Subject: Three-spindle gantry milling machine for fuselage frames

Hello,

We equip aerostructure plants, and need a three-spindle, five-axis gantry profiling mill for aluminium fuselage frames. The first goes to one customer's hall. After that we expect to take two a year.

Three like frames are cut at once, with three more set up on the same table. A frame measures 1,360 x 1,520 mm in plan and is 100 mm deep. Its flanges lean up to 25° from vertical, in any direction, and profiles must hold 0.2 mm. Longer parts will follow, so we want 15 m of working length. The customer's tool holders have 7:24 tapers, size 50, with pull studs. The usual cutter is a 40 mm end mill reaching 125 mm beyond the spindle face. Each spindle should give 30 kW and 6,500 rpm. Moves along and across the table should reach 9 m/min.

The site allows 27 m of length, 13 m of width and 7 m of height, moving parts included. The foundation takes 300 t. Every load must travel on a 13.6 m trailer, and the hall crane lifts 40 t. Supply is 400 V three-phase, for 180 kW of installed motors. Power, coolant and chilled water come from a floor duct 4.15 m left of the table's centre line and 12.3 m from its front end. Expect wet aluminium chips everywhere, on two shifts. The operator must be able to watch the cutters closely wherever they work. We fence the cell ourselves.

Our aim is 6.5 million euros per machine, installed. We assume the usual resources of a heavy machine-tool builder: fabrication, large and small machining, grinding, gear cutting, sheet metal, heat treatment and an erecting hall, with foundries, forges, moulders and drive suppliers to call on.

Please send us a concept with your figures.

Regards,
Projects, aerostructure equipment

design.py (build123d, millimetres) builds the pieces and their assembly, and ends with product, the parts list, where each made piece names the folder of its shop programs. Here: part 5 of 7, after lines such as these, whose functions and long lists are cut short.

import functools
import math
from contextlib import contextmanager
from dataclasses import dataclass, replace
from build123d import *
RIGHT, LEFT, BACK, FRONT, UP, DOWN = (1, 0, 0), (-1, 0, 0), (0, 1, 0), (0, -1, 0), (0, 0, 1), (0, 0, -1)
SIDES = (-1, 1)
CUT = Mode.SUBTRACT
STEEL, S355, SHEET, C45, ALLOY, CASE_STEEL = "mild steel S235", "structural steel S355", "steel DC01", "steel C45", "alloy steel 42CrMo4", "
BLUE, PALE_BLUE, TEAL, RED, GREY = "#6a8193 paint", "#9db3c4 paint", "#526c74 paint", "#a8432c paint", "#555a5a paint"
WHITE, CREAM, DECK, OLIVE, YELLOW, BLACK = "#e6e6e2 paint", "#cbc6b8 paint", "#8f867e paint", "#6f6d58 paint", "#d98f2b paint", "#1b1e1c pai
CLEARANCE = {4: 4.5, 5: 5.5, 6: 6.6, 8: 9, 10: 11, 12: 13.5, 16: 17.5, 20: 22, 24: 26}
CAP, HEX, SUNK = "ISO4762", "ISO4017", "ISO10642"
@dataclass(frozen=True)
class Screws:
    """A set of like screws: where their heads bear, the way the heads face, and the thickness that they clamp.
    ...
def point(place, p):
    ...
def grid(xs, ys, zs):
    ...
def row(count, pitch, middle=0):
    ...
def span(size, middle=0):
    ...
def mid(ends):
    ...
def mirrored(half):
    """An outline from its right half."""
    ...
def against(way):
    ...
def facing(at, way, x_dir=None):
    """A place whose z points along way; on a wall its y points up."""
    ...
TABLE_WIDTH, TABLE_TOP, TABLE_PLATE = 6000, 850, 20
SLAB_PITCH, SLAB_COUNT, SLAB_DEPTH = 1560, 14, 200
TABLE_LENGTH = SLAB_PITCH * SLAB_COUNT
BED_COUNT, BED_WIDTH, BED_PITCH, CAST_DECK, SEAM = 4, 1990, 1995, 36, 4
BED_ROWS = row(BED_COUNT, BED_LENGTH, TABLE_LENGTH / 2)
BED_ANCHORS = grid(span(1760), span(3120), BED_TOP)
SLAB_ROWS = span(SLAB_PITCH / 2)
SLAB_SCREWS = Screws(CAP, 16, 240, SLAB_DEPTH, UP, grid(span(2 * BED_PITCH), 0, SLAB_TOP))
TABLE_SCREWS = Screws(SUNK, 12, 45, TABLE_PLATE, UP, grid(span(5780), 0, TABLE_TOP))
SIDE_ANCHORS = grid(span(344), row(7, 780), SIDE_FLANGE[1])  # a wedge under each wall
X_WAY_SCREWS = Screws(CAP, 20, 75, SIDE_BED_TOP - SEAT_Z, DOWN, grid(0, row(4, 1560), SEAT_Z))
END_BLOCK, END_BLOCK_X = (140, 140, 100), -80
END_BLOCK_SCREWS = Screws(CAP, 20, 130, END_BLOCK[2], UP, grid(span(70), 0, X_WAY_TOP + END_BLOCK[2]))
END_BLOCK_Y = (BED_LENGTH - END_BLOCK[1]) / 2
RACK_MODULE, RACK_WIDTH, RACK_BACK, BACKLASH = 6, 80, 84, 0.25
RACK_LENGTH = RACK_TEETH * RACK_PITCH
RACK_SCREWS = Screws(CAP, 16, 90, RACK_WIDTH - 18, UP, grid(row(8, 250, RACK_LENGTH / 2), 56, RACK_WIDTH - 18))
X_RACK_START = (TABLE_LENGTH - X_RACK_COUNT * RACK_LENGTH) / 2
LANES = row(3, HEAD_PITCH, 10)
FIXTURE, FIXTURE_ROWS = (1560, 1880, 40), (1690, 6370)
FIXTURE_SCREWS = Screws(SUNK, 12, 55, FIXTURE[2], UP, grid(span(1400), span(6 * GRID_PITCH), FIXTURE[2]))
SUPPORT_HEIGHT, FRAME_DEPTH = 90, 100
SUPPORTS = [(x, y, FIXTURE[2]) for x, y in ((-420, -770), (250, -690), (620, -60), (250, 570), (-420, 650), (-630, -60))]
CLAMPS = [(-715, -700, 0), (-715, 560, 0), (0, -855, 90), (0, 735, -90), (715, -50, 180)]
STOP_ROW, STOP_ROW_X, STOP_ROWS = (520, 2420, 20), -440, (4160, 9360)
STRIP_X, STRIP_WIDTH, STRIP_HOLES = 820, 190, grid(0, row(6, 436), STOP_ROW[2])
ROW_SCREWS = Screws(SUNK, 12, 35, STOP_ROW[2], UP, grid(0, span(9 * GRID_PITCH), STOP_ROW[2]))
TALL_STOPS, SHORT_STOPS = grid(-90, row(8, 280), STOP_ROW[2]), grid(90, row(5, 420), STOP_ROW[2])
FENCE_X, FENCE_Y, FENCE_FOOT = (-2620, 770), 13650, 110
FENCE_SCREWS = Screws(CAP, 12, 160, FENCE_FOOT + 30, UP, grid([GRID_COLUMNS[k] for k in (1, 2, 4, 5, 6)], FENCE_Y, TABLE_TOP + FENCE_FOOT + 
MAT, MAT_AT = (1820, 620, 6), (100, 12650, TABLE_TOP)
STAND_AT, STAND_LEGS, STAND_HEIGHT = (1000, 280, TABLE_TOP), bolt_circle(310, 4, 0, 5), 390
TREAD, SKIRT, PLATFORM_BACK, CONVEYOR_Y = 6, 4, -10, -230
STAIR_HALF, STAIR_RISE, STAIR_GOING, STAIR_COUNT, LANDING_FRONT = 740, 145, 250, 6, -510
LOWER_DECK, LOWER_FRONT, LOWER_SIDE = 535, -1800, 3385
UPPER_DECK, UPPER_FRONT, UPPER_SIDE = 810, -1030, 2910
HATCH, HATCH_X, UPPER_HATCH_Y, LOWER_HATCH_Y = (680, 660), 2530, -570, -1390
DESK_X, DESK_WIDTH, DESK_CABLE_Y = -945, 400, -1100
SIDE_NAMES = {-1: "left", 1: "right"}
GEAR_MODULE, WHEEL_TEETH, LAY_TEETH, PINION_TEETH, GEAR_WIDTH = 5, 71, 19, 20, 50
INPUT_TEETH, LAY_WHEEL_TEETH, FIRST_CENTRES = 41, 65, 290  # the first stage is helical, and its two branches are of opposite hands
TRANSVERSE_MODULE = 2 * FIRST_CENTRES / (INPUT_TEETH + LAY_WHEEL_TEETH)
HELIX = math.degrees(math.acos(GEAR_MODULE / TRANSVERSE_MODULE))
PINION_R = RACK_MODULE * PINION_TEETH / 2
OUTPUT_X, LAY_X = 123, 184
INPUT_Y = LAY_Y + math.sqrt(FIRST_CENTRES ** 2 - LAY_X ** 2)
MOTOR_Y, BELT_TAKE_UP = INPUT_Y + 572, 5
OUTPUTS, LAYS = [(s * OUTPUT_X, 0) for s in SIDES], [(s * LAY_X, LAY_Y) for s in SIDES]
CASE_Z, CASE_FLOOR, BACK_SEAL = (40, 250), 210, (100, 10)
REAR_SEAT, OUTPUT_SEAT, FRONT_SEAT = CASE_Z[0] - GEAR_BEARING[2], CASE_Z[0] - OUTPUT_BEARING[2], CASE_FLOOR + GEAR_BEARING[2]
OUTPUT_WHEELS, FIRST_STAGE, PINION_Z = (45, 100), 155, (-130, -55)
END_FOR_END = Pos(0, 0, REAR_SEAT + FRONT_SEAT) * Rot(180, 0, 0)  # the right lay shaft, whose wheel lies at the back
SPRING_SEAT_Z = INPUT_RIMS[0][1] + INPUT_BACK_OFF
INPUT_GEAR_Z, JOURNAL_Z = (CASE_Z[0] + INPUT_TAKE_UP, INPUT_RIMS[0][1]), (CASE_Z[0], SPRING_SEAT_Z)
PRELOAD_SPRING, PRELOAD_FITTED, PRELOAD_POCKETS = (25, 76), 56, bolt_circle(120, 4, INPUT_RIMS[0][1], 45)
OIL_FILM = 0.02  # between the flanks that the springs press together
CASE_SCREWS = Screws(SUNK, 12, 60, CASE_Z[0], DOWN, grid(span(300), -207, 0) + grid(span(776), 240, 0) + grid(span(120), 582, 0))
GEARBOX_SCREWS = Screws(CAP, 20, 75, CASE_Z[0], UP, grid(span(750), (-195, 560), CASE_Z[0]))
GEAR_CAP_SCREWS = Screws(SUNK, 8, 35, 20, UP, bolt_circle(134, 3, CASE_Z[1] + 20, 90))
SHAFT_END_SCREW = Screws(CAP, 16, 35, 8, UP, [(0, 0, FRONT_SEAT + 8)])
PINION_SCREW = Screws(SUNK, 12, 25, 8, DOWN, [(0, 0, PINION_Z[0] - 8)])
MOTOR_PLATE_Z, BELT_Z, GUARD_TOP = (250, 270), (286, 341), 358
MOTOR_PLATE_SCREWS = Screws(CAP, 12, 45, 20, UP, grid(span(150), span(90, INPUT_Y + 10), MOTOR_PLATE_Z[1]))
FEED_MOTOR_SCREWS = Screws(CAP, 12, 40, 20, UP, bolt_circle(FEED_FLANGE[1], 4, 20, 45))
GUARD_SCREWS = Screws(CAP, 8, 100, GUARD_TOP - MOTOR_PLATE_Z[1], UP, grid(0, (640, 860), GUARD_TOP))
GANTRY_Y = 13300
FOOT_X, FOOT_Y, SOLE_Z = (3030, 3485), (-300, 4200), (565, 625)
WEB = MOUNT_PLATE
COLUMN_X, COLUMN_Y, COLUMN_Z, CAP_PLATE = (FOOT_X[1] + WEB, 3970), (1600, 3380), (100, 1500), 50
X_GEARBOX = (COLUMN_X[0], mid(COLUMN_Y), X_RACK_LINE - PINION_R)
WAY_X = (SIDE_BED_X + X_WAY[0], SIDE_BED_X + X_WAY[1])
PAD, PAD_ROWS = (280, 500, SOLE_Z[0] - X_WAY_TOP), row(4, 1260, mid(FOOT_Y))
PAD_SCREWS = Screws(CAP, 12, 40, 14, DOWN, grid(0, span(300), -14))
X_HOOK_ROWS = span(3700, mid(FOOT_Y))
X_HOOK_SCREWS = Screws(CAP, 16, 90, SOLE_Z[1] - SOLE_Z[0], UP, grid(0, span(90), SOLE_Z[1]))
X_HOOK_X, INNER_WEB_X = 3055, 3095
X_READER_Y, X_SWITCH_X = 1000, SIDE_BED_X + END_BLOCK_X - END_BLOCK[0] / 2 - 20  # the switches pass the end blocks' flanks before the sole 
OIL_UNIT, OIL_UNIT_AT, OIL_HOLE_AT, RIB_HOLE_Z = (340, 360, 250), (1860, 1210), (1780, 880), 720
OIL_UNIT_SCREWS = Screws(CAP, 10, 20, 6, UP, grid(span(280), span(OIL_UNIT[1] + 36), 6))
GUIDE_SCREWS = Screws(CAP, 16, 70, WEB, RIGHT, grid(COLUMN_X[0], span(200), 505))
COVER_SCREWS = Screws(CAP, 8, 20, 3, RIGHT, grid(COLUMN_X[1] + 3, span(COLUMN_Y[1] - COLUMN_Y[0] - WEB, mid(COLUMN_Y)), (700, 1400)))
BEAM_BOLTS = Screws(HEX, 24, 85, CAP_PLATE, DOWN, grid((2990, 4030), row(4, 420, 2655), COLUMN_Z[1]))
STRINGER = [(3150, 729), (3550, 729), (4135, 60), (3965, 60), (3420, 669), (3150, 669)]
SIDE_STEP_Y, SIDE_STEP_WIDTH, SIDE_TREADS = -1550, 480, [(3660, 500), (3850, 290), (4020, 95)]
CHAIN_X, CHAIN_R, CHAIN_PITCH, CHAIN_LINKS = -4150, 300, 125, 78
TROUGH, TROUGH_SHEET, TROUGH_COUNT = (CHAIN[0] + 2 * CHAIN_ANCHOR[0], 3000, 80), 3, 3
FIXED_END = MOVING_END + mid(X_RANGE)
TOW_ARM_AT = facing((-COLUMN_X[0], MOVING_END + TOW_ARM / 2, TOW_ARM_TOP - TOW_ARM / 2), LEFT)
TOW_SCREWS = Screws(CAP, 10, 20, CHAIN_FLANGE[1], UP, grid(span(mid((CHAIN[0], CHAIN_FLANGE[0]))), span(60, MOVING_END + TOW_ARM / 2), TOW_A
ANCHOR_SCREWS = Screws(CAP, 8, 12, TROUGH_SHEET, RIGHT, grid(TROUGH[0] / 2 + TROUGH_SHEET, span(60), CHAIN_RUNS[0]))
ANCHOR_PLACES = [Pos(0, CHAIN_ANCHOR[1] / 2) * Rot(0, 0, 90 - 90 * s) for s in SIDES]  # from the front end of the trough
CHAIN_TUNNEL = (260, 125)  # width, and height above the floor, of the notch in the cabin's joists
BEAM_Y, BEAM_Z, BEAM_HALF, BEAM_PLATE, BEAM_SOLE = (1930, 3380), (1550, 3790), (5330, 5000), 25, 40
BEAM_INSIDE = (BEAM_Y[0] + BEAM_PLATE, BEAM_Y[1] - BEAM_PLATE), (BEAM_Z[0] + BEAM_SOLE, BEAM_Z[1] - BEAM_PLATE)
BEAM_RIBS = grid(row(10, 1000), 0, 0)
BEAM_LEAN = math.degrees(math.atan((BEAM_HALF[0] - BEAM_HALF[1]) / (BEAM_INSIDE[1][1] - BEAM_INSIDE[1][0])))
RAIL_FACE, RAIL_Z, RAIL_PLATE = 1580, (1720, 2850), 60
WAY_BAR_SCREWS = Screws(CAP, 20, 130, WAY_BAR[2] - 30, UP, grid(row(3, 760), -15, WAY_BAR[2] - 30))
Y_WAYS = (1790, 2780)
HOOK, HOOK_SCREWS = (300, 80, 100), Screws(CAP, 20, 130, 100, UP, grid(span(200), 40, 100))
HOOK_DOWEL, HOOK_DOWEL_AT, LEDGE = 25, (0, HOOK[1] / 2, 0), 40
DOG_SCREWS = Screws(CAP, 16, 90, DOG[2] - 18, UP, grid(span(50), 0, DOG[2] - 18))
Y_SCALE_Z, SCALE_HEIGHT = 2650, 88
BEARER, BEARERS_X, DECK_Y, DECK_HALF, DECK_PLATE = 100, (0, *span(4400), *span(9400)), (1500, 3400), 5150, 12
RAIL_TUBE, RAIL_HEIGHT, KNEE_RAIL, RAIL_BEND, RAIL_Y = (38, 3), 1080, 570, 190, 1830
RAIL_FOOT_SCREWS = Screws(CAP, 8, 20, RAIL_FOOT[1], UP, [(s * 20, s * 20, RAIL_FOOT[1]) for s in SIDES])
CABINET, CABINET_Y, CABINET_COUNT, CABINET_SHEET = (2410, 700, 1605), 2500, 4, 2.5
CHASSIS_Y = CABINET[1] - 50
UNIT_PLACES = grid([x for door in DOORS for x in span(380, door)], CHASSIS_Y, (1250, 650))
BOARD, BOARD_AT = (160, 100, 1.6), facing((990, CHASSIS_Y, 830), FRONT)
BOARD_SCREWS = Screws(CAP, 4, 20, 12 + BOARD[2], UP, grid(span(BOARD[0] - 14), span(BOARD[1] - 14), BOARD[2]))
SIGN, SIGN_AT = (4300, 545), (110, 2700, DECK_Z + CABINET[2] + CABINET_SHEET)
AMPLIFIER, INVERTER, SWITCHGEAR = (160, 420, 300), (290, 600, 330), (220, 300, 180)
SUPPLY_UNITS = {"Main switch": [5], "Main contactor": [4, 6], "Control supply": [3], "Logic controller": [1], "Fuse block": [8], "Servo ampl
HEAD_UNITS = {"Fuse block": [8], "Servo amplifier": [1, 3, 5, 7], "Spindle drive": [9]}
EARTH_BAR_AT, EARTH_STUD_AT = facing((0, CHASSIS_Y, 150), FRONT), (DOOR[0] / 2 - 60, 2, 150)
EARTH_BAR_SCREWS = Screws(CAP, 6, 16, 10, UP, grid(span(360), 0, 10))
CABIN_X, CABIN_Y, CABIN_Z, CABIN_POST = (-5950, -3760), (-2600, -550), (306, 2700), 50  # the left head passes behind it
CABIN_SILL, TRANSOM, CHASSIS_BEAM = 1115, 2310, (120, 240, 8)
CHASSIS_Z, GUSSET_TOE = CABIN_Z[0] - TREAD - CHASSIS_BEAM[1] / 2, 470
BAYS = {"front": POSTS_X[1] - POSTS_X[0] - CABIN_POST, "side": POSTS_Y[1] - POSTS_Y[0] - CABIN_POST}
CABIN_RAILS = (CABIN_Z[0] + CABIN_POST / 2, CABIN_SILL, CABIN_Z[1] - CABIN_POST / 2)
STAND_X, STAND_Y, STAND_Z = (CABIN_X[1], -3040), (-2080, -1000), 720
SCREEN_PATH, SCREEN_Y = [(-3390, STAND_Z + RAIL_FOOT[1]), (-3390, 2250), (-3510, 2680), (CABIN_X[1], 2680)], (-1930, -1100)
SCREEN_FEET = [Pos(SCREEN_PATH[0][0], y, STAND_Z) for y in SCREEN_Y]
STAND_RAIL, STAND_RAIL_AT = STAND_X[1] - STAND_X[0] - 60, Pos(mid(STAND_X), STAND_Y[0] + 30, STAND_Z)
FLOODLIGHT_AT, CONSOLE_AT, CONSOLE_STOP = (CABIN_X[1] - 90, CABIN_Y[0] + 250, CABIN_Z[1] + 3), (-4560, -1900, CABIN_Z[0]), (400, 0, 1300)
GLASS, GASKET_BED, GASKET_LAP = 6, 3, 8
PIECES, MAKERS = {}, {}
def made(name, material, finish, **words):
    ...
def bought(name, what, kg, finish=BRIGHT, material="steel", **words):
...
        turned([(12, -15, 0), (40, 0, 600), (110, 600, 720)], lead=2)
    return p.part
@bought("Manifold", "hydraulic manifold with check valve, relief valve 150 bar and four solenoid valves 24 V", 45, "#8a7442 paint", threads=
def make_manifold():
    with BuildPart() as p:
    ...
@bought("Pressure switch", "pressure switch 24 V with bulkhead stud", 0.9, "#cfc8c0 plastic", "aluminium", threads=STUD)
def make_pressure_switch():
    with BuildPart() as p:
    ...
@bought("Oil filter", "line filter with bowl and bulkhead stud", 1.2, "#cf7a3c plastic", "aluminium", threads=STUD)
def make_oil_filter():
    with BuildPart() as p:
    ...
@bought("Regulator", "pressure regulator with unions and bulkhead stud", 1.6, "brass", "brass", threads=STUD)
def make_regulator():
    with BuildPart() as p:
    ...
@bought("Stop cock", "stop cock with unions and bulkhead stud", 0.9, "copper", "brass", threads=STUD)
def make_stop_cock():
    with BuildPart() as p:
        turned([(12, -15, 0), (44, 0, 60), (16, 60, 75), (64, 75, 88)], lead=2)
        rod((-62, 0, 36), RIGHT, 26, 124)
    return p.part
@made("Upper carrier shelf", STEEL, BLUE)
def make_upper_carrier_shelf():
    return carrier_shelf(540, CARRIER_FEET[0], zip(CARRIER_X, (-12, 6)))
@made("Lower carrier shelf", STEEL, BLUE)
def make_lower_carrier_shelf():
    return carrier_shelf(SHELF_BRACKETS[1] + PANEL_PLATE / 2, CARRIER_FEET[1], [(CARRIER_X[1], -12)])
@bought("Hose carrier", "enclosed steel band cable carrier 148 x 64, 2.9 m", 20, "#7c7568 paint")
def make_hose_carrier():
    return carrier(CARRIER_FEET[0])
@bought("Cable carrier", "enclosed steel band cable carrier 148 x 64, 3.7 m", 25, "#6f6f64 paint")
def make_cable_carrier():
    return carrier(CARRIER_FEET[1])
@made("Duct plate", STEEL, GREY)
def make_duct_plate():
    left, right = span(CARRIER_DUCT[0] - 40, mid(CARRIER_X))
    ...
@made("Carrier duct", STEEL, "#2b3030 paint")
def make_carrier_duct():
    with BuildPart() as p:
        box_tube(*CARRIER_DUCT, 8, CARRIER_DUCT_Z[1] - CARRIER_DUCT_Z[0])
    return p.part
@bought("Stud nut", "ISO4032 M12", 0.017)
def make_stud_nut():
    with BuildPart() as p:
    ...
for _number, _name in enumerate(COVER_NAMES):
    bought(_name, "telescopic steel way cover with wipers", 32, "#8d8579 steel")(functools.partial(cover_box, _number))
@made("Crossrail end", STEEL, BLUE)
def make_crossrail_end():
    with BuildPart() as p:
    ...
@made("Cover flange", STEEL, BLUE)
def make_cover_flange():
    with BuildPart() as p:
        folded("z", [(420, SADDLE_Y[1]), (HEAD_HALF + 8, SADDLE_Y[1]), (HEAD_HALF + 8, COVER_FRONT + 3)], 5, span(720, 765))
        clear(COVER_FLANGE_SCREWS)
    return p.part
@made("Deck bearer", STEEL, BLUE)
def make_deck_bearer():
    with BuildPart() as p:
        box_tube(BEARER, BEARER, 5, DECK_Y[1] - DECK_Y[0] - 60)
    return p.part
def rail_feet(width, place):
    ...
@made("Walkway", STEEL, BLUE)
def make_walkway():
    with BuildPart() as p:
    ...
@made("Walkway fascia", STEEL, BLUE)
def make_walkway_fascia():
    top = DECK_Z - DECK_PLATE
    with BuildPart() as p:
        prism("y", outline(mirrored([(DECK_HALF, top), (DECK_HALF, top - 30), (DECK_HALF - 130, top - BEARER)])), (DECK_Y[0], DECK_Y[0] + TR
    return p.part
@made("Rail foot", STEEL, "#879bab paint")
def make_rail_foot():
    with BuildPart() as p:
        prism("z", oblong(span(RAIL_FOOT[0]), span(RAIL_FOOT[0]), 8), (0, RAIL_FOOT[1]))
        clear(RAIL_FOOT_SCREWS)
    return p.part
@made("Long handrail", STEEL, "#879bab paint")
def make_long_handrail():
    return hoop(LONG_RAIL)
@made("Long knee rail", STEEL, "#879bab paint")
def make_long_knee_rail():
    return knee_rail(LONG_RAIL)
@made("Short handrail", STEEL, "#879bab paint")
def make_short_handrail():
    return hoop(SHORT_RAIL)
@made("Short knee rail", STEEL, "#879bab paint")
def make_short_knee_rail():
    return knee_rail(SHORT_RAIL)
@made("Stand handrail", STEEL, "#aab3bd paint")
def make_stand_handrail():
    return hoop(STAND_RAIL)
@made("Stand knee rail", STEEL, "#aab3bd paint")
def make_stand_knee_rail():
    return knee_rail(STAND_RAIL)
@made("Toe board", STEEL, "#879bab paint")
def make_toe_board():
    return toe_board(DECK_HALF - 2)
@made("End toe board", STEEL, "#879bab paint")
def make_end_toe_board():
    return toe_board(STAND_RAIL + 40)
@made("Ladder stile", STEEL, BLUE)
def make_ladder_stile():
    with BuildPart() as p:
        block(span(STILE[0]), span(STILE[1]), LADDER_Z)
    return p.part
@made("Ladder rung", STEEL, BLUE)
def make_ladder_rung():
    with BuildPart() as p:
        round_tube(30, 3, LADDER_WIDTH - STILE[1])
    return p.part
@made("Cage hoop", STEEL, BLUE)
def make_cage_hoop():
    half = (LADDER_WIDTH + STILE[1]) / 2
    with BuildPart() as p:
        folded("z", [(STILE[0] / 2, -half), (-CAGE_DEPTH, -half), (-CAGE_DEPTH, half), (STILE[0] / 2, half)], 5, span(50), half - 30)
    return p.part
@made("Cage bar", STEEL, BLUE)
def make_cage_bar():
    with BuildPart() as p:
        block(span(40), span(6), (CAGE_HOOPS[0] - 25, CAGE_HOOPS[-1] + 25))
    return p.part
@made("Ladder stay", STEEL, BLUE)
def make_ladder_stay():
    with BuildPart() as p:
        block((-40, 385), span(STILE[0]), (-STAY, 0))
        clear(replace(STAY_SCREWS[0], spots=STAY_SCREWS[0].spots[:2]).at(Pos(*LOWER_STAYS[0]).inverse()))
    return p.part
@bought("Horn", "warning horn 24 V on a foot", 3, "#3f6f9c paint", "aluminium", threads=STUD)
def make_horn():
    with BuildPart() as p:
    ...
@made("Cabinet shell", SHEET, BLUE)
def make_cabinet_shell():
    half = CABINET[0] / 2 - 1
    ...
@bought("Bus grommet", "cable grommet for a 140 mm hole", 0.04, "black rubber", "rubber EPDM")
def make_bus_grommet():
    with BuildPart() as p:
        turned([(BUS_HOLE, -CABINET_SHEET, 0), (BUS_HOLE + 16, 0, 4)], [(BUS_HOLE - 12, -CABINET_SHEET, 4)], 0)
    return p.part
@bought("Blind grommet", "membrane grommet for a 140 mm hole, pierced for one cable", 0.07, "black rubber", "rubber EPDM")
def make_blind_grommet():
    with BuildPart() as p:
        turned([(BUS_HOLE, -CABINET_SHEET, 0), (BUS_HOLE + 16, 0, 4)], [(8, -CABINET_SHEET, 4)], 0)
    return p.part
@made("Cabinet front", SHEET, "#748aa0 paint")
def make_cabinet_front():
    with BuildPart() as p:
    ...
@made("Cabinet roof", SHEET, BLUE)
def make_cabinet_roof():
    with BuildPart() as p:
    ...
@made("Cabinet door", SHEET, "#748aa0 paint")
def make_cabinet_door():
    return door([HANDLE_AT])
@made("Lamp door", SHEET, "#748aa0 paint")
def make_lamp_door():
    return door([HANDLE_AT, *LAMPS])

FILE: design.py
@bought("Door handle", "T-handle lock on an M12 barrel", 0.3, "chrome", "zinc", threads=STUD)
def make_door_handle():
    with BuildPart() as p:
        turned([(12, -15, 0), (40, 0, 10), (20, 10, 45)])
        prism("z", oblong(span(22), span(100), 8), (40, 54))
    return p.part


@bought("Pilot lamp", "pilot lamp 24 V on an M12 barrel", 0.04, "#d9b0a0 plastic", "PC", threads=STUD)
def make_pilot_lamp():
    with BuildPart() as p:
        turned([(12, -15, 0), (44, 0, 8), (34, 8, 24)], lead=2)
    return p.part


def unit_size(name):
    return {"Servo amplifier": AMPLIFIER, "Spindle drive": INVERTER}.get(name, SWITCHGEAR)


def unit_screws(height):
    return Screws(CAP, 6, 10, 4, UP, grid(span(120), span(height + 24), 4))


@made("Chassis plate", STEEL, CREAM)
def make_chassis_plate():
    with BuildPart() as p:
        block(span(CABINET[0] - 2 - 2 * CABINET_SHEET), (CHASSIS_Y, CHASSIS_Y + 6), (120, CABINET[2] - 60))
        for height, number in sorted({(unit_size(name)[1], n) for units in (SUPPLY_UNITS, HEAD_UNITS) for name in units for n in units[name]}):
            tap(unit_screws(height).at(facing(UNIT_PLACES[number], FRONT)), through=6)
        tap(EARTH_BAR_SCREWS.at(EARTH_BAR_AT), through=6)
        tap(BOARD_SCREWS.at(BOARD_AT * Pos(0, 0, 12)), through=6)
    return p.part


def module(width, height, depth):
    """A unit for the chassis plate, with cooling slots and a terminal strip."""
    with BuildPart() as p:
        block(span(width), span(height + 48), (0, 4))
        clear(unit_screws(height))
        block(span(width), span(height), (0, depth))
        block(span(width - 30), (20 - height / 2, 60 - height / 2), (depth, depth + 20))
        with Locations(*grid(0, row(5, 24, height / 6), depth)):
            Box(width - 50, 8, 10, mode=CUT)
    return p.part


@bought("Servo amplifier", "servo amplifier 400 V, 32 A, 64 A peak, with safe torque off and feedback inputs", 14, GREY, "aluminium")
def make_servo_amplifier():
    return module(*AMPLIFIER)


@bought("Spindle drive", "spindle inverter 400 V 45 kW, 90 A, 135 A peak, with heat sink, fan and safe torque off", 38, GREY, "aluminium")
def make_spindle_drive():
    return module(*INVERTER)


@bought("Main switch", "moulded-case main switch and breaker 400 V 400 A", 9, BLACK, "PA6-GF30 V0")
@bought("Main contactor", "contactor 400 V 400 A, coil 24 V, with mirror contact", 9, GREY, "PA6-GF30 V0")
@bought("Fuse block", "through busbar 400 V 400 A with five fused three-phase outlets, 10 to 100 A", 8, GREY, "PA6-GF30 V0")
@bought("Control supply", "power supply 400 V to 24 V 40 A, fused", 6, "aluminium", "aluminium")
@bought("Logic controller", "logic controller 24 V with 64 inputs, 48 outputs, five motor starters and circuit breakers", 5, CREAM, "PC V0")
def make_switchgear():
    return module(*SWITCHGEAR)


@bought("Earth bar", "earth bar 30 x 10 x 400 with terminals and paint-piercing washers", 1.1, "copper", "copper")
def make_earth_bar():
    with BuildPart() as p:
        block(span(400), span(30), (0, EARTH_BAR_SCREWS.grip))
        clear(EARTH_BAR_SCREWS)
    return p.part


@bought("Earth stud", "weld-on earth plate 50 x 50 with stud M6 and nut", 0.07)
def make_earth_stud():
    with BuildPart() as p:
        block(span(50), span(50), (0, 3))
        turned([(11, 3, 9), (6, 9, 16)], lead=0)
    return p.part


@made("Relay board", "FR4", "green plastic")
def make_relay_board():
    with BuildPart() as p:
        block(span(BOARD[0]), span(BOARD[1]), (0, BOARD[2]))
        holes(BOARD_SCREWS.spots, DOWN, 4.3, BOARD[2])
    return p.part


@bought("Board spacer", "spacer 8 x 4.3 x 12", 0.0006, "white plastic", "PA6")
def make_board_spacer():
    return spacer(4.3, 8, 12)


@made("Signboard", SHEET, "#b4c9b4 paint")
def make_signboard():
    with BuildPart() as p:
        folded("x", [(30, 25 + SIGN[1]), (0, 25 + SIGN[1]), (0, 25)], 2, span(SIGN[0]))
    return p.part


@made("Sign post", STEEL, BLUE)
def make_sign_post():
    with BuildPart() as p:
        box_tube(40, 40, 3, SIGN[1])
    return p.part


# ---------------------------------------------------------------- Cabin

@made("Cabin arm", S355, BLUE)
def make_cabin_arm():
    with BuildPart() as p:
        box_tube(CHASSIS_BEAM[1], CHASSIS_BEAM[1], 16, COLUMN_Y[0] - CABIN_Y[0] - CHASSIS_BEAM[0])
    return p.part


ARM_MIDDLE = -COLUMN_X[1] + CHASSIS_BEAM[1] / 2


@made("Cabin gusset", S355, BLUE)
def make_cabin_gusset():
    foot, root, toe = CHASSIS_Z + CHASSIS_BEAM[1] / 2, COLUMN_Y[0], GUSSET_TOE
    with BuildPart() as p:
        prism("x", outline([(root, foot), (root, COLUMN_Z[1] - 10), (root - 100, COLUMN_Z[1] - 10), (toe, foot + 40), (toe, foot)]), span(20))
    return p.part


def chassis_beam(end):
    with BuildPart() as p:
        box_tube(*CHASSIS_BEAM, end - CABIN_X[0])
        pocket((CHASSIS_BEAM[0] / 2, -CHASSIS_Z, CHAIN_X - CABIN_X[0]), RIGHT, (2 * CHAIN_TUNNEL[1], CHAIN_TUNNEL[0]), CHASSIS_BEAM[0], 20)  # for the energy chain
    return p.part


@made("Cabin joist", S355, BLUE)
def make_cabin_joist():
    return chassis_beam(-COLUMN_X[1])


@made("Front joist", S355, BLUE)
def make_front_joist():
    return chassis_beam(CHASSIS_BEAM[1] - COLUMN_X[1])


@made("Cabin floor", STEEL, "#46524a paint")
def make_cabin_floor():
    with BuildPart() as p:
        block(CABIN_X, CABIN_Y, (CABIN_Z[0] - TREAD, CABIN_Z[0]))
    return p.part


@made("Cabin roof", SHEET, WHITE)
def make_cabin_roof():
    with BuildPart() as p:
        block(CABIN_X, CABIN_Y, (CABIN_Z[1], CABIN_Z[1] + 3))
        holes([FLOODLIGHT_AT], DOWN, CLEARANCE[12], 3)
        holes([(CONSOLE_AT[0], -1400, CABIN_Z[1])], UP, 50, 3)
    return p.part


def cabin_bar(length):
    with BuildPart() as p:
        box_tube(CABIN_POST, CABIN_POST, 3, length)
    return p.part


@made("Cabin post", STEEL, CREAM)
def make_cabin_post():
    return cabin_bar(CABIN_Z[1] - CABIN_Z[0])


@made("Cabin front rail", STEEL, CREAM)
def make_cabin_front_rail():
    return cabin_bar(BAYS["front"])


@made("Cabin side rail", STEEL, CREAM)
def make_cabin_side_rail():
    return cabin_bar(BAYS["side"])


def infill(bay, low, high, thickness, inset=0, mode=Mode.ADD):
    block(span(BAYS[bay] - 2 * inset), span(thickness), span(high - low - CABIN_POST - 2 * inset, mid((low, high))), mode)


EXTINGUISHER_AT = (0, -1, 800)


@made("Cabin front panel", SHEET, WHITE)
def make_cabin_front_panel():
    with BuildPart() as p:
        infill("front", *CABIN_RAILS[:2], 2)
        holes([EXTINGUISHER_AT], BACK, CLEARANCE[12], 2)
    return p.part


@made("Cabin side panel", SHEET, WHITE)
def make_cabin_side_panel():
    with BuildPart() as p:
        infill("side", *CABIN_RAILS[:2], 2)
    return p.part


def pane(bay, low):
    with BuildPart() as p:
        infill(bay, low, CABIN_RAILS[2], GLASS, GASKET_BED)
    return p.part


def gasket(bay, low):
    with BuildPart() as p:
        infill(bay, low, CABIN_RAILS[2], 3 * GLASS)
        infill(bay, low, CABIN_RAILS[2], 3 * GLASS, GASKET_BED + GASKET_LAP, CUT)
        infill(bay, low, CABIN_RAILS[2], GLASS, GASKET_BED, CUT)
    return p.part


for _name, _bay, _low in (("Cabin front", "front", CABIN_SILL), ("Cabin side", "side", CABIN_SILL), ("Transom", "front", TRANSOM)):
    bought(f"{_name} gasket", "EPDM glazing channel 18 x 11 for 6 mm glass", 0.8, "black rubber", "rubber EPDM")(functools.partial(gasket, _bay, _low))


@bought("Cabin front pane", "safety glass 1014 x 1504 x 6", 23, "clear", "glass")
def make_cabin_front_pane():
    return pane("front", CABIN_SILL)


@bought("Cabin side pane", "safety glass 944 x 1504 x 6", 21.5, "clear", "glass")
def make_cabin_side_pane():
    return pane("side", CABIN_SILL)


@bought("Transom pane", "safety glass 1014 x 309 x 6", 4.8, "clear", "glass")
def make_transom_pane():
    return pane("front", TRANSOM)


@bought("Control console", "numerical control for 17 axes, 230 V, in a floor cabinet with screen and keys", 320, BLACK, threads=threads_for(Screws(CAP, 12, 15, 0, FRONT, [CONSOLE_STOP])))
def make_control_console():
    with BuildPart() as p:
        block(span(1000), (0, 650), (0, 1850))
        block(span(1040), (-30, 650), (1770, 1850))
        prism("y", oblong(span(470, -20), (750, 1190), 30), (0, 30), CUT)
        for x in span(700, -20):
            block(span(8, x), (0, 5), (100, 1770), CUT)
        rod((-280, 0, 540), FRONT, 40, 35)
        rod(CONSOLE_STOP, BACK, 12, 100, CUT)
    return p.part

@bought("Console keys", PIECES["Control console"]["bought"], 2, "#d9d6c8 plastic", "ABS")
def make_console_keys():
    with BuildPart() as p:
        with Locations(*grid(row(3, 80, -110) + [110], -10, row(4, 82, 1540))):
            Box(60, 20, 64)
        for z in row(4, 82, 1540):
            block((-190, 110), (-3, 0), span(6, z))
        block(span(6, 110), (-3, 0), span(246, 1540))
    return p.part


@bought("Cabin desk", "steel desk with three drawers, 1020 x 580", 55, WHITE)
def make_cabin_desk():
    with BuildPart() as p:
        block((0, 1020), (0, 580), (750, 780))
        block((600, 1000), (20, 560), (0, 750))
        block((0, 25), (20, 560), (0, 750))
        block((604, 996), (24, 556), (0, 740), CUT)
        for z in row(3, 240, 380):
            block((1000, 1018), (50, 530), span(200, z))
    return p.part


@bought("Teleprinter", "teleprinter with tape reader 230 V", 45, "#617583 plastic", "ABS")
def make_teleprinter():
    with BuildPart() as p:
        block(span(560), span(480), (0, 170))
        prism("y", outline([(-240, 170), (240, 170), (220, 560), (20, 560), (-240, 440)], 12), span(440))
        with Locations(*grid(row(4, 50, -90), -222, 390)):
            Box(30, 10, 50)
    return p.part


@bought("Position display", "axis position display 230 V", 30, "#8d866f plastic", "ABS")
def make_position_display():
    with BuildPart() as p:
        block(span(560), (40, 400), (1850, 2280))
        block(span(380), (40, 50), (2120, 2230), CUT)
    return p.part


@bought("Extinguisher", "carbon dioxide fire extinguisher 2 kg with its bracket", 7, "#d8402a paint", threads=STUD)
def make_extinguisher():
    with BuildPart() as p:
        rod((0, -430, 62), BACK, 108, 540)
        fillet(p.edges().filter_by(GeomType.CIRCLE).sort_by(Axis.Y)[-1], 40)
        rod((0, 100, 62), BACK, 30, 70)
        rod((0, 140, 62), LEFT, 22, 50)
        rod((-50, 140, 62), LEFT, 70, 90)
        block((-10, 100), (168, 178), span(24, 62))
        block(span(50), span(90), (0, 20))
        stud()
    return p.part


@bought("Floodlight", "work floodlight 230 V 150 W on a foot", 2, BLACK, "aluminium", threads=STUD)
def make_floodlight():
    with BuildPart() as p:
        stud()
        rod((0, 0, 0), UP, 30, 110)
        with Locations(facing((0, 0, 130), RIGHT)):
            Cone(45, 85, 160)
    return p.part


@made("Stand floor", STEEL, DECK)
def make_stand_floor():
    with BuildPart() as p:
        block(STAND_X, STAND_Y, (STAND_Z - DECK_PLATE, STAND_Z))
        for foot in SCREEN_FEET + rail_feet(STAND_RAIL, STAND_RAIL_AT):
            tap(RAIL_FOOT_SCREWS.at(foot), through=DECK_PLATE)
    return p.part


@made("Stand bracket", STEEL, BLUE)
def make_stand_bracket():
    root, top = CHASSIS_BEAM[1] - COLUMN_X[1], STAND_Z - DECK_PLATE
    with BuildPart() as p:
        prism("y", outline([(root, 80), (root + 60, 80), (-3480, 600), (-3280, 665), (STAND_X[1], 675), (STAND_X[1], top), (root, top)]), span(12))
    return p.part


@made("Screen frame", STEEL, CREAM)
def make_screen_frame():
    with BuildPart() as p:
        bent_tube([(x, 0, z) for x, z in SCREEN_PATH], *RAIL_TUBE, 120)
    return p.part


@bought("Screen glass", "bent safety glass 1800 x 790 x 6", 21, "clear", "glass")
def make_screen_glass():
    (x, foot), (_, knee), head = SCREEN_PATH[:3]
    top = Vector(x, knee) + (Vector(*head) - Vector(x, knee)) * 0.75
    with BuildPart() as p:
        folded("y", [(x + 3, foot + 60), (x + 3, knee), (top.X + 3, top.Y)], 6, span(SCREEN_Y[1] - SCREEN_Y[0] - RAIL_TUBE[0], mid(SCREEN_Y)), 117)
    return p.part


@bought("Screen clamp", "glass clamp for 38 mm tube, weld-on", 0.2)
def make_screen_clamp():
    with BuildPart() as p:
        block(span(24), (10, 65), span(45))
        rod((0, 0, -30), UP, RAIL_TUBE[0], 60, CUT)
        block(span(6), (0, 65), span(45), CUT)
        block(span(24), (19, 65), (-30, -22.5))
    return p.part


# ---------------------------------------------------------------- Assembly

PLACES, BODIES, JOINS, ORDER = {}, {"bed": []}, [], []
JOINTS, COUPLES, STOPS, DRIVES, TOOLS, CABLES, MOUNTED = [], [], [], [], [], [], []
NOW = {"body": "bed", "frame": Location(), "steps": ORDER}


@contextmanager
def on(body=None, frame=Location(), steps=None):
    """What is fitted within belongs to this body, and is placed in this frame."""
    before = dict(NOW)
    NOW.update(body=body or NOW["body"], frame=NOW["frame"] * frame, steps=NOW["steps"] if steps is None else steps)
    yield
    NOW.update(before)


def here(p):
    return list(point(NOW["frame"], p))


def heading(way):
    return list(point(Location((0, 0, 0), NOW["frame"].orientation), way))


def copy_of(name, place=Location(), body=None):
    PLACES.setdefault(name, []).append(NOW["frame"] * place)
    copy = f"{name}-{len(PLACES[name])}"
    BODIES.setdefault(body or NOW["body"], []).append(copy)
    return copy


def step(copies, way, travel=300):
    NOW["steps"].append({"put": list(copies), "from": heading(way), "travel": travel})


def join(copy, **joins):
    for kind, others in joins.items():
        JOINS.extend([copy, other, kind] for other in ([others] if isinstance(others, str) else others))


def put(name, place=Location(), way=UP, travel=300, body=None, **joins):
    copy = copy_of(name, place, body)
    step([copy], way, travel)
    join(copy, **joins)
    return copy


def put_all(name, places, way=UP, travel=300, **joins):
    copies = [copy_of(name, p if isinstance(p, Location) else Pos(*p)) for p in places]
    step(copies, way, travel)
    for copy in copies:
        join(copy, **joins)
    return copies


def screw_in(name, spots, way, travel=100, **joins):
    """Pieces that stand on a face, with their z along way."""
    return put_all(name, [facing(s, way) for s in spots], way, travel, **joins)


def fasten(screws, *way_out):
    """way_out: the further moves that take screws out of a narrow place."""
    size = f"M{screws.d}x{screws.length}"
    name = {CAP: "Cap screw ", HEX: "Hexagon bolt ", SUNK: "Countersunk screw "}[screws.kind] + size
    PIECES[name], MAKERS[name] = {"bought": f"{screws.kind} {size}"}, functools.partial(make_screw, screws.kind, screws.d, screws.length)
    fitted = screw_in(name, screws.spots, screws.way, screws.length + 5)
    if way_out:
        NOW["steps"][-1] = {"put": fitted, "path": [heading(move) for move in (Vector(screws.way) * (screws.length + 5), *way_out)]}


def fasten_singly(screws, way_out=lambda spot: ()):
    for spot in screws.spots:
        fasten(replace(screws, spots=[spot]), *way_out(spot))


def put_unit(fixed, moving, place, body, way, travel=300):
    pair = copy_of(fixed, place), copy_of(moving, place, body)
    step(pair, way, travel)
    return pair


def put_bearing(name, place, body, housing, way=UP, travel=300):
    rings = put_unit(f"{name} outer", f"{name} inner", place, body, way, travel)
    join(rings[0], press=housing)
    return rings


@contextmanager
def group(name, way=UP, travel=1000):
    """Built aside, then brought in as one."""
    steps = []
    with on(steps=steps):
        yield
    ORDER.append({"group": name, "steps": steps})
    step(["@" + name], way, travel)


def joint(name, kind, at, axis, moves=None, **words):
    JOINTS.append({"name": name, "type": kind, "on": NOW["body"], "moves": moves or name, "at": here(at), "axis": heading(axis), **words})
    return moves or name


def sense(way, name):
    """1 if this way is that of the joint's axis, -1 if it is against it."""
    return round(Vector(heading(way)).dot(Vector(next(j["axis"] for j in JOINTS if j["name"] == name))))


def couple(follows, drive, between, **words):
    COUPLES.append({"follows": follows, "drive": drive, "between": list(between), **words})


def flipped(side, x=0, y=0, z=0):
    """A flat piece of the right side serves the left when it is turned over."""
    return Pos(side * x, y, z) * Rot(0, 90 - 90 * side, 0)


def erect_bed():
    """The side beds are levelled first, while their inner wedges and nuts lie open."""
    beds, racks, blocks = {}, {}, {}
    for side in SIDES:
        for y, letter in zip(BED_ROWS, "ABCD"[::side]):
            with on(frame=side_bed_place(side, y)):
                MOUNTED.extend(put_all("Side wedge", [Pos(u, v) * Rot(0, 0, 180 * (u < 0)) for u, v, _ in SIDE_ANCHORS]))
                with group(f"side bed {letter} {SIDE_NAMES[side]}"):
                    put("Side bed")
                    put(f"X way {letter}")
                    fasten(X_WAY_SCREWS)
                put_all("Anchor nut", SIDE_ANCHORS)
                if letter in "AD":
                    with on(frame=Pos(END_BLOCK_X, END_BLOCK_Y if letter == "D" else -END_BLOCK_Y)):
                        blocks[side, letter] = put("End block")
                        fasten(END_BLOCK_SCREWS)
        for place in x_rack_places(side):
            with on(frame=place):
                racks.setdefault(side, []).append(put("Rack"))
                fasten(RACK_SCREWS)
    for x, y, _ in grid(row(3, BED_PITCH), BED_ROWS, 0):
        with on(frame=Pos(x, y)):
            MOUNTED.extend(put_all("Bed wedge", [(u, v, 0) for u, v, _ in BED_ANCHORS]))
            beds.setdefault(x, []).append(put("Bed section", travel=800))
            put_all("Anchor nut", BED_ANCHORS)
    for side in SIDES:
        scale_bar = copy_of("X scale", Pos(side * (BED_PITCH + BED_WIDTH / 2), TABLE_LENGTH / 2) * Rot(0, 0, 90 - 90 * side))
        NOW["steps"].append({"put": [scale_bar], "path": [heading((side * 20, 0, 0)), heading((0, 0, 300))]})
        join(scale_bar, glue=beds[side * BED_PITCH])
    ends = [("End slab", y, [0]) for y in span(TABLE_LENGTH - SLAB_PITCH / 2, TABLE_LENGTH / 2)]
    for name, y, rows in ends + [("Table slab", y, SLAB_ROWS) for y in row(SLAB_COUNT - 1, SLAB_PITCH, TABLE_LENGTH / 2)]:
        put(name, Pos(0, y))
    screw_rows = row(2 * SLAB_COUNT, SLAB_PITCH / 2, TABLE_LENGTH / 2)
    in_rows = lambda screws: replace(screws, spots=[(x, y, z) for y in screw_rows for x, _, z in screws.spots])
    fasten(in_rows(SLAB_SCREWS))
    plates = [put("Table plate", Pos(0, y)) for y in row(SLAB_COUNT, SLAB_PITCH, TABLE_LENGTH / 2)]
    fasten(in_rows(TABLE_SCREWS))
    return plates, racks, blocks


def set_fixtures(plates):
    plate_at = lambda y: plates[int(y // SLAB_PITCH)]
    for lane in LANES:
        for y in FIXTURE_ROWS:
            with on(frame=Pos(lane, y, TABLE_TOP)):
                put("Fixture plate")
                fasten(FIXTURE_SCREWS)
                supports = screw_in("Support", SUPPORTS, UP)
                put("Fuselage frame", Pos(0, 0, FIXTURE[2] + SUPPORT_HEIGHT), rests=supports)  # the edge clamps squeeze it
                put_all("Edge clamp", [Pos(u, v, FIXTURE[2]) * Rot(0, 0, turn) for u, v, turn in CLAMPS])
        for y in STOP_ROWS:
            with on(frame=Pos(lane + STOP_ROW_X, y, TABLE_TOP)):
                put("Stop row plate")
                fasten(ROW_SCREWS)
                for name, spots in (("Tall stop", TALL_STOPS), ("Red stop", SHORT_STOPS[:3]), ("Short stop", SHORT_STOPS[3:])):
                    screw_in(name, spots, UP)
        with on(frame=Pos(lane + STRIP_X, STOP_ROWS[1], TABLE_TOP)):
            put("Setting strip")
            fasten(ROW_SCREWS)
            if lane == LANES[1]:
                screw_in("Tall stop", STRIP_HOLES[-1:], UP)
    put_all("Fence foot", [(x, y, TABLE_TOP) for x, y, _ in FENCE_SCREWS.spots])
    put("Fence bar", Pos(0, FENCE_Y, TABLE_TOP))
    fasten(FENCE_SCREWS)
    put("Table mat", Pos(*MAT_AT), rests=plate_at(MAT_AT[1]))
    with on(frame=Pos(*STAND_AT)), group("setting stand"):
        top = put("Stand top", Pos(0, 0, STAND_HEIGHT))
        put_all("Stand leg", STAND_LEGS, DOWN, weld=top, rests=plate_at(STAND_AT[1]))
        put("Setting anvil", Pos(0, 0, STAND_HEIGHT + 50))


def erect_platform():
    MOUNTED.append(put("Chip conveyor", Pos(0, CONVEYOR_Y)))
    lower, upper, decks = [], [], {}

    def lay_deck(name, side, y, z, skirt):
        with group(f"deck {z} {SIDE_NAMES[side]}"):
            decks[side, z] = put(name, flipped(side, z=z - TREAD / 2), weld=skirt)
            put("Hatch ledge", Pos(side * (HATCH_X + HATCH[0] / 2 + 5), y, z), DOWN, weld=decks[side, z])
        with group(f"hatch {z} {SIDE_NAMES[side]}"):
            hatch = put("Hatch", flipped(side, HATCH_X, y, z - TREAD / 2))
            put_all("Hinge", grid(side * (HATCH_X - HATCH[0] / 2 - 3), span(460, y), z), weld=[hatch, decks[side, z]])

    for side in SIDES:
        lower.append(put("Lower skirt", flipped(side, z=(LOWER_DECK - TREAD) / 2)))
        lay_deck("Lower deck", side, LOWER_HATCH_Y, LOWER_DECK, lower[-1])
        upper.append(put("Upper skirt", flipped(side, z=(LOWER_DECK + UPPER_DECK - TREAD) / 2), weld=decks[side, LOWER_DECK]))
        lay_deck("Upper deck", side, UPPER_HATCH_Y, UPPER_DECK, upper[-1])
    MOUNTED.extend(lower)
    tread = None
    for k in reversed(range(STAIR_COUNT)):
        nose = Pos(0, LANDING_FRONT - k * STAIR_GOING, UPPER_DECK - k * STAIR_RISE)
        cheeks = upper if k < 2 else lower
        front = put("Stair riser" if tread else "Bottom riser", nose, weld=cheeks)
        tread = put("Stair tread", nose, weld=[front, *cheeks]) if k else put("Landing", Pos(0, 0, UPPER_DECK - TREAD / 2), weld=[front] + [decks[s, UPPER_DECK] for s in SIDES])
    with on(frame=Pos(DESK_X, 0)):
        front = put("Desk front", weld=decks[-1, LOWER_DECK])
        walls = put_all("Desk side", grid(span(DESK_WIDTH - 3), 0, 0), travel=700, weld=front)
        with on(frame=DESK_FACE):
            put("Key panel", DESK_KEYS, glue=front)
            through_sheet("Stop button", DESK_STOP, 3)
        put("Desk back", travel=700, weld=walls)


def meshed(angle, teeth, centre, other_teeth, other_centre):
    """The angle at which another gear meshes with one that has a tooth at this angle."""
    line = math.degrees(math.atan2(other_centre[1] - centre[1], other_centre[0] - centre[0]))
    return line + 180 + 180 / other_teeth - (angle - line) * teeth / other_teeth


def timed_branches(gap_x):
    """Angles of output shaft, lay shaft and input shaft in both branches, as the springs wind them against each other. The odd tooth counts
    make a vernier: the fitter picks the teeth that close the loop through the rack with the input gear just off its spring seat."""
    def settings(side, output, lay):
        wound = lambda radius: side * math.degrees((BACKLASH - OIL_FILM) / radius)
        for i in range(PINION_TEETH):
            first = 90 - math.degrees((gap_x - output[0]) / PINION_R) + i * 360 / PINION_TEETH + wound(PINION_R)
            for k in range(LAY_TEETH):
                second = meshed(first, WHEEL_TEETH, output, LAY_TEETH, lay) + k * 360 / LAY_TEETH - wound(GEAR_MODULE * LAY_TEETH / 2)
                yield first, second, meshed(second, LAY_WHEEL_TEETH, lay, INPUT_TEETH, (0, INPUT_Y)) + wound(TRANSVERSE_MODULE * INPUT_TEETH / 2)
    left, right = map(settings, SIDES, OUTPUTS, LAYS)
    first = next(left)
    return first, min(right, key=lambda s: abs(math.remainder(s[2] - first[2], 360 / INPUT_TEETH)))


def fit_gearbox(label, axis, motor, racks, gap_x, springs):
    """A gearbox in its own frame; gap_x is where a gap of the rack lies, and springs how many preload it. Gives the motor's two parts.
    It goes in half a millimetre out of mesh, and is jacked up to the rack, which winds the springs, before its screws are tightened."""
    branches = timed_branches(gap_x)
    inputs = joint(f"{label} input", "hinge", (0, INPUT_Y, CASE_FLOOR), UP)
    rotor = joint(f"{label} motor", "hinge", (0, MOTOR_Y, CASE_Z[1]), UP)
    shafts = []

    def key_pair(name, z):
        for side in SIDES:
            put(name, Pos(0, 0, z) * Rot(0, 0, 90 - 90 * side), (side, 0, 0), 20)

    with group(f"{label} gearbox", travel=400):
        back = put("Gear case back")
        for side, centre, angles in zip(SIDES, OUTPUTS, branches):
            body, place = joint(f"{label} pinion {SIDE_NAMES[side]}", "hinge", (*centre, CASE_FLOOR), UP), Pos(*centre) * Rot(0, 0, angles[0])
            put("Output seal", place, DOWN, press=back)
            rear = put_bearing("Output bearing", place * Pos(0, 0, OUTPUT_SEAT), body, back)
            shafts.append((body, place, put("Output shaft", place, DOWN, body=body, press=rear[1])))
        lays = [joint(f"{label} lay shaft {SIDE_NAMES[side]}", "hinge", (*centre, CASE_FLOOR), UP) for side, centre in zip(SIDES, LAYS)]
        seats = {body: put_bearing("Gear bearing", Pos(*centre, REAR_SEAT), body, back)[1] for body, centre in zip((*lays, inputs), (*LAYS, (0, INPUT_Y)))}

        def fit_output_wheel(side):
            (body, place, shaft), centre, z = shafts[side > 0], OUTPUTS[side > 0], OUTPUT_WHEELS[side > 0]
            rack = min(racks, key=lambda r: (Vector(point(PLACES["Rack"][int(r[5:]) - 1], (RACK_LENGTH / 2, 0, 0))) - Vector(here((*centre, 0)))).length)
            with on(body, place):
                put("Wheel spacer" if side < 0 else "Short spacer", Pos(0, 0, CASE_Z[0]))
                key_pair("Wheel key", z + GEAR_WIDTH / 2)
                wheel = put("Gear wheel", Pos(0, 0, z))
                put("Long spacer" if side < 0 else "Short spacer", Pos(0, 0, z + GEAR_WIDTH))
                key_pair("Output key", mid(PINION_Z))
                pinion = put("Rack pinion", way=DOWN, press=shaft)
                put("Pinion washer", way=DOWN)
                fasten(PINION_SCREW)
            couple(body, axis, (pinion, rack), ratio=sense(RIGHT, axis) * math.degrees(1 / PINION_R), unit=True)
            return wheel

        def fit_lay_shaft(side):
            body, place = lays[side > 0], Pos(*LAYS[side > 0]) * Rot(0, 0, branches[side > 0][1])
            with on(body, place):
                if side > 0:
                    put("Thin spacer", Pos(0, 0, CASE_Z[0]))
                with group(body), on(frame=END_FOR_END if side > 0 else Location()):
                    shaft = put("Lay shaft", press=seats[body])
                    put("Gear key", Pos(0, 0, FIRST_STAGE + GEAR_WIDTH / 2), RIGHT, 20)
                    wheel = put(f"{SIDE_NAMES[side].title()} lay wheel", Pos(0, 0, FIRST_STAGE), press=shaft)
                if side < 0:
                    put("Thin spacer", Pos(0, 0, FIRST_STAGE + GEAR_WIDTH))
            shafts.append((body, place, shaft))
            return shaft, wheel

        right_shaft, right_wheel = fit_lay_shaft(1)
        wheels = [fit_output_wheel(side) for side in SIDES]
        left_shaft, _ = fit_lay_shaft(-1)
        for body, (output, _, _), pair in zip(lays, shafts, zip((left_shaft, right_shaft), wheels)):
            couple(body, output, pair, ratio=-WHEEL_TEETH / LAY_TEETH)
        place = Pos(0, INPUT_Y) * Rot(0, 0, branches[0][2])
        along_helices = Vector(0, math.tan(math.radians(HELIX)), LAY_X / FIRST_CENTRES).normalized()
        couple(inputs, lays[1], (put("Input gear", place, along_helices, body=inputs), right_wheel), ratio=-LAY_WHEEL_TEETH / INPUT_TEETH)
        with on(inputs, place):
            with group(f"{label} input shaft", travel=400):
                input_shaft = put("Input shaft", press=seats[inputs])
                put("Feather key", Pos(0, 0, mid(JOURNAL_Z)), RIGHT, 20)
            put_all("Preload spring", [(x, y, SPRING_SEAT_Z - PRELOAD_FITTED) for x, y, _ in PRELOAD_POCKETS[::len(PRELOAD_POCKETS) // springs]])
            put("Spring seat")
        shafts.append((inputs, place, input_shaft))
        case = put("Gear case", travel=400)
        fasten(CASE_SCREWS)
        for body, place, shaft in shafts:
            join(shaft, press=put_bearing("Gear bearing", place * Pos(0, 0, CASE_FLOOR), body, case)[1])
        for body, place, _ in shafts[:2]:
            with on(body, place):
                put("Shaft washer", Pos(0, 0, FRONT_SEAT))
                fasten(SHAFT_END_SCREW)
        for centre in (*OUTPUTS, *LAYS):
            put("Gear cap", Pos(*centre))
            fasten(GEAR_CAP_SCREWS.at(Pos(*centre)))
        put("Input seal", Pos(0, INPUT_Y, FRONT_SEAT + 1), press=put("Bearing keeper", Pos(0, INPUT_Y, FRONT_SEAT)))
        put("Motor plate")
        fasten(MOTOR_PLATE_SCREWS)
        with on(frame=Pos(0, MOTOR_Y, MOTOR_PLATE_Z[0])):
            drive = put_unit(motor, motor + " shaft", Location(), rotor, DOWN)
            fasten(FEED_MOTOR_SCREWS)
        put("Pulley key", shafts[-1][1] * Pos(0, 0, mid(BELT_Z)), point(Rot(0, 0, branches[0][2]), RIGHT), 20, inputs)
        large = put("Large pulley", shafts[-1][1], body=inputs, press=input_shaft)
        small = put("Small pulley", Pos(0, MOTOR_Y), body=rotor, press=drive[1])
        put_all("Sealing cap", [(*centre, 1) for centre in (*LAYS, (0, INPUT_Y))], DOWN, press=back)
        belt = copy_of("Timing belt")
        NOW["steps"].append({"put": [belt], "in_place": "wound"})  # it is endless, and goes on with the motor plate slid in
        couple(rotor, inputs, (small, large), belt=belt)
        put("Belt guard")
        fasten(GUARD_SCREWS)
        screw_in("Guard plug", [(0, INPUT_Y, GUARD_TOP)], UP)
    fasten(GEARBOX_SCREWS)
    return drive


def erect_column(side, racks):
    label, outward = f"X {SIDE_NAMES[side]}", (side, 0, 0)
    turned_round = lambda y: Pos(0, y) * Rot(0, 0, 90 - 90 * side)
    inside_x = side * (FOOT_X[1] - FOOT_INSIDE / 2)
    wall_rows = span(COLUMN_Y[1] - COLUMN_Y[0] - WEB, mid(COLUMN_Y))
    for y in X_HOOK_ROWS:
        put("Foot hook", Pos(side * X_HOOK_X, 0) * turned_round(y), BACK, 9000)
    with group(f"{label} column"):
        sole = put("Foot sole", flipped(side, z=mid(SOLE_Z)))
        web = put("Outer web", Pos(side * (FOOT_X[1] + WEB / 2), 0), outward, weld=sole)
        ribs = put_all("Column rib", grid(inside_x, wall_rows, 0), weld=[sole, web])
        inner = put("Inner web", Pos(side * INNER_WEB_X, 0), against(outward), weld=[sole, *ribs])
        nose = put("Foot nose", Pos(inside_x, 0), weld=[web, inner])
        put("Foot tail", Pos(inside_x, 0), weld=[web, inner])
        walls = put_all("Column wall", [turned_round(y) for y in wall_rows], outward, weld=web)
        put("Column cap", flipped(side, z=COLUMN_Z[1] + CAP_PLATE / 2), weld=[web, inner, *walls])
        if side < 0:
            put("Tow arm", TOW_ARM_AT, outward, weld=web)
        for y in PAD_ROWS:
            with on(frame=Pos(side * mid(WAY_X), y, SOLE_Z[0])):
                pad = put("Way pad", way=DOWN)
                fasten(PAD_SCREWS)
                if y in (PAD_ROWS[0], PAD_ROWS[-1]):
                    put("Way wiper", Pos(0, math.copysign(PAD[1] / 2 + 4, y - mid(FOOT_Y))), DOWN, glue=pad)
        put("Reading head", facing((side * X_HOOK_X, X_READER_Y, SOLE_Z[0]), DOWN, outward), DOWN)
        for y, way in zip(FOOT_Y, (FRONT, BACK)):
            screw_in("Limit switch", [(side * X_SWITCH_X, y, mid(SOLE_Z))], way)
        for y in X_HOOK_ROWS:
            with on(frame=turned_round(y)):
                put("Side guide", way=DOWN)
                fasten(GUIDE_SCREWS)
    for y in X_HOOK_ROWS:
        fasten(X_HOOK_SCREWS.at(Pos(side * X_HOOK_X, y)))
    with on(frame=facing((side * X_GEARBOX[0], *X_GEARBOX[1:]), outward)):
        motor = fit_gearbox(label, "X", "X motor", racks, side * (X_RACK_START - GANTRY_Y - X_GEARBOX[1]), springs=4)
    DRIVES.append({"joint": "X", "by": motor, "rated": 50000, "peak": 80000, "speed": 170, "brake": True})  # the amplifier limits the peak to what the output bearings take
    with on(frame=facing((side * COLUMN_X[0], *OIL_UNIT_AT), outward)):
        put("Way oil unit")
        fasten(OIL_UNIT_SCREWS)
    put("Column cover", Pos(side * (COLUMN_X[1] + 1.5), 0), outward)
    fasten(replace(COVER_SCREWS, way=outward, spots=[(side * x, y, z) for x, y, z in COVER_SCREWS.spots]))
    return {"sole": sole, "web": web, "nose": nose, "wall": walls[0]}


def lay_chain():
    with on(frame=Pos(CHAIN_X, 0)):
        with on("bed", Pos(0, FIXED_END)):
            MOUNTED.extend(put("Chain trough", Pos(0, k * TROUGH[1]), LEFT) for k in range(TROUGH_COUNT))
            for place in ANCHOR_PLACES:
                put("Chain anchor", place)
                fasten(ANCHOR_SCREWS.at(place))
        NOW["steps"].append({"put": [copy_of("Energy chain")], "path": [heading((0, 0, TROUGH[2] + 20)), heading((-600, 0, 0))]})
        fasten(TOW_SCREWS)


def fit_side_steps(column):
    lid = put("Plough lid", way=RIGHT, weld=[column["web"], column["wall"]])
    put("Plough guard", way=RIGHT, weld=lid)
    with group("side steps", FRONT):
        bearers = put_all("Step bearer", [facing((x, FOOT_Y[0], 699), FRONT) for x in (3200, 3440)], weld=column["nose"])
        stringers = [put("Step stringer", Pos(0, SIDE_STEP_Y), FRONT, weld=bearers), put("Rear stringer", Pos(0, SIDE_STEP_Y + SIDE_STEP_WIDTH), RIGHT, weld=bearers[1])]
        put_all("Side tread", [(x, SIDE_STEP_Y, z) for x, z in SIDE_TREADS], RIGHT, weld=stringers)
        put("Step deck", Pos(0, 0, STRINGER[0][1]), weld=bearers)


def erect_beam():
    with group("beam"):
        sole = put("Beam sole")
        front = put("Beam wall", Pos(0, BEAM_Y[0]), weld=sole)
        ribs = put_all("Beam rib", BEAM_RIBS, BACK, weld=[sole, front])
        rear = put("Beam wall", Pos(0, BEAM_INSIDE[0][1]), BACK, weld=[sole, *ribs])
        for s in SIDES:
            put("Beam end", Pos(s * (mid(BEAM_HALF) - 40), 0, mid(BEAM_INSIDE[1])) * Rot(0, -s * BEAM_LEAN, 0), (s, 0, 0), weld=[front, rear])
        top = put("Beam top", weld=[front, rear])
        shelves = put_all("Crossrail rib", grid(0, 0, (Y_WAYS[0], Y_WAYS[1])), FRONT, weld=front)
        put_all("Crossrail web", BEAM_RIBS, FRONT, weld=[front, *shelves])
        face = put("Crossrail face", way=FRONT, weld=shelves)
        put_all("Way ledge", Y_WAY_PLACES[len(Y_WAY_PLACES) // 2:], FRONT, weld=face)
        fitted = {}
        for name, screws, places in (("Way bar", WAY_BAR_SCREWS, Y_WAY_PLACES), ("Rack", RACK_SCREWS, Y_RACK_PLACES), ("Stop dog", DOG_SCREWS, Y_STOP_PLACES)):
            for place in places:
                with on(frame=place):
                    fitted.setdefault(name, []).append(put(name))
                    fasten(screws)
        put("Y scale", facing((500, RAIL_FACE, Y_SCALE_Z), FRONT), FRONT, glue=face)
    fasten(replace(BEAM_BOLTS, spots=mirrored(BEAM_BOLTS.spots)))
    return {"sole": sole, "top": top, "face": face, **fitted}


def hang(places, doweled_to=None):
    for place in places:
        with on(frame=place):
            put("Hook shim", way=BACK, travel=90)
            hook = put("Carrying hook" if doweled_to else "Way hook", way=BACK, travel=60)
            fasten(HOOK_SCREWS)
            if doweled_to:
                put("Hook dowel", Pos(*HOOK_DOWEL_AT), travel=140, press=[hook, doweled_to])


def through_sheet(name, place, thickness, reach=30):
    with on(frame=place):
        copy = put(name, travel=40)
        screw_in("Stud nut", [(0, 0, -thickness)], DOWN, reach)
    return copy
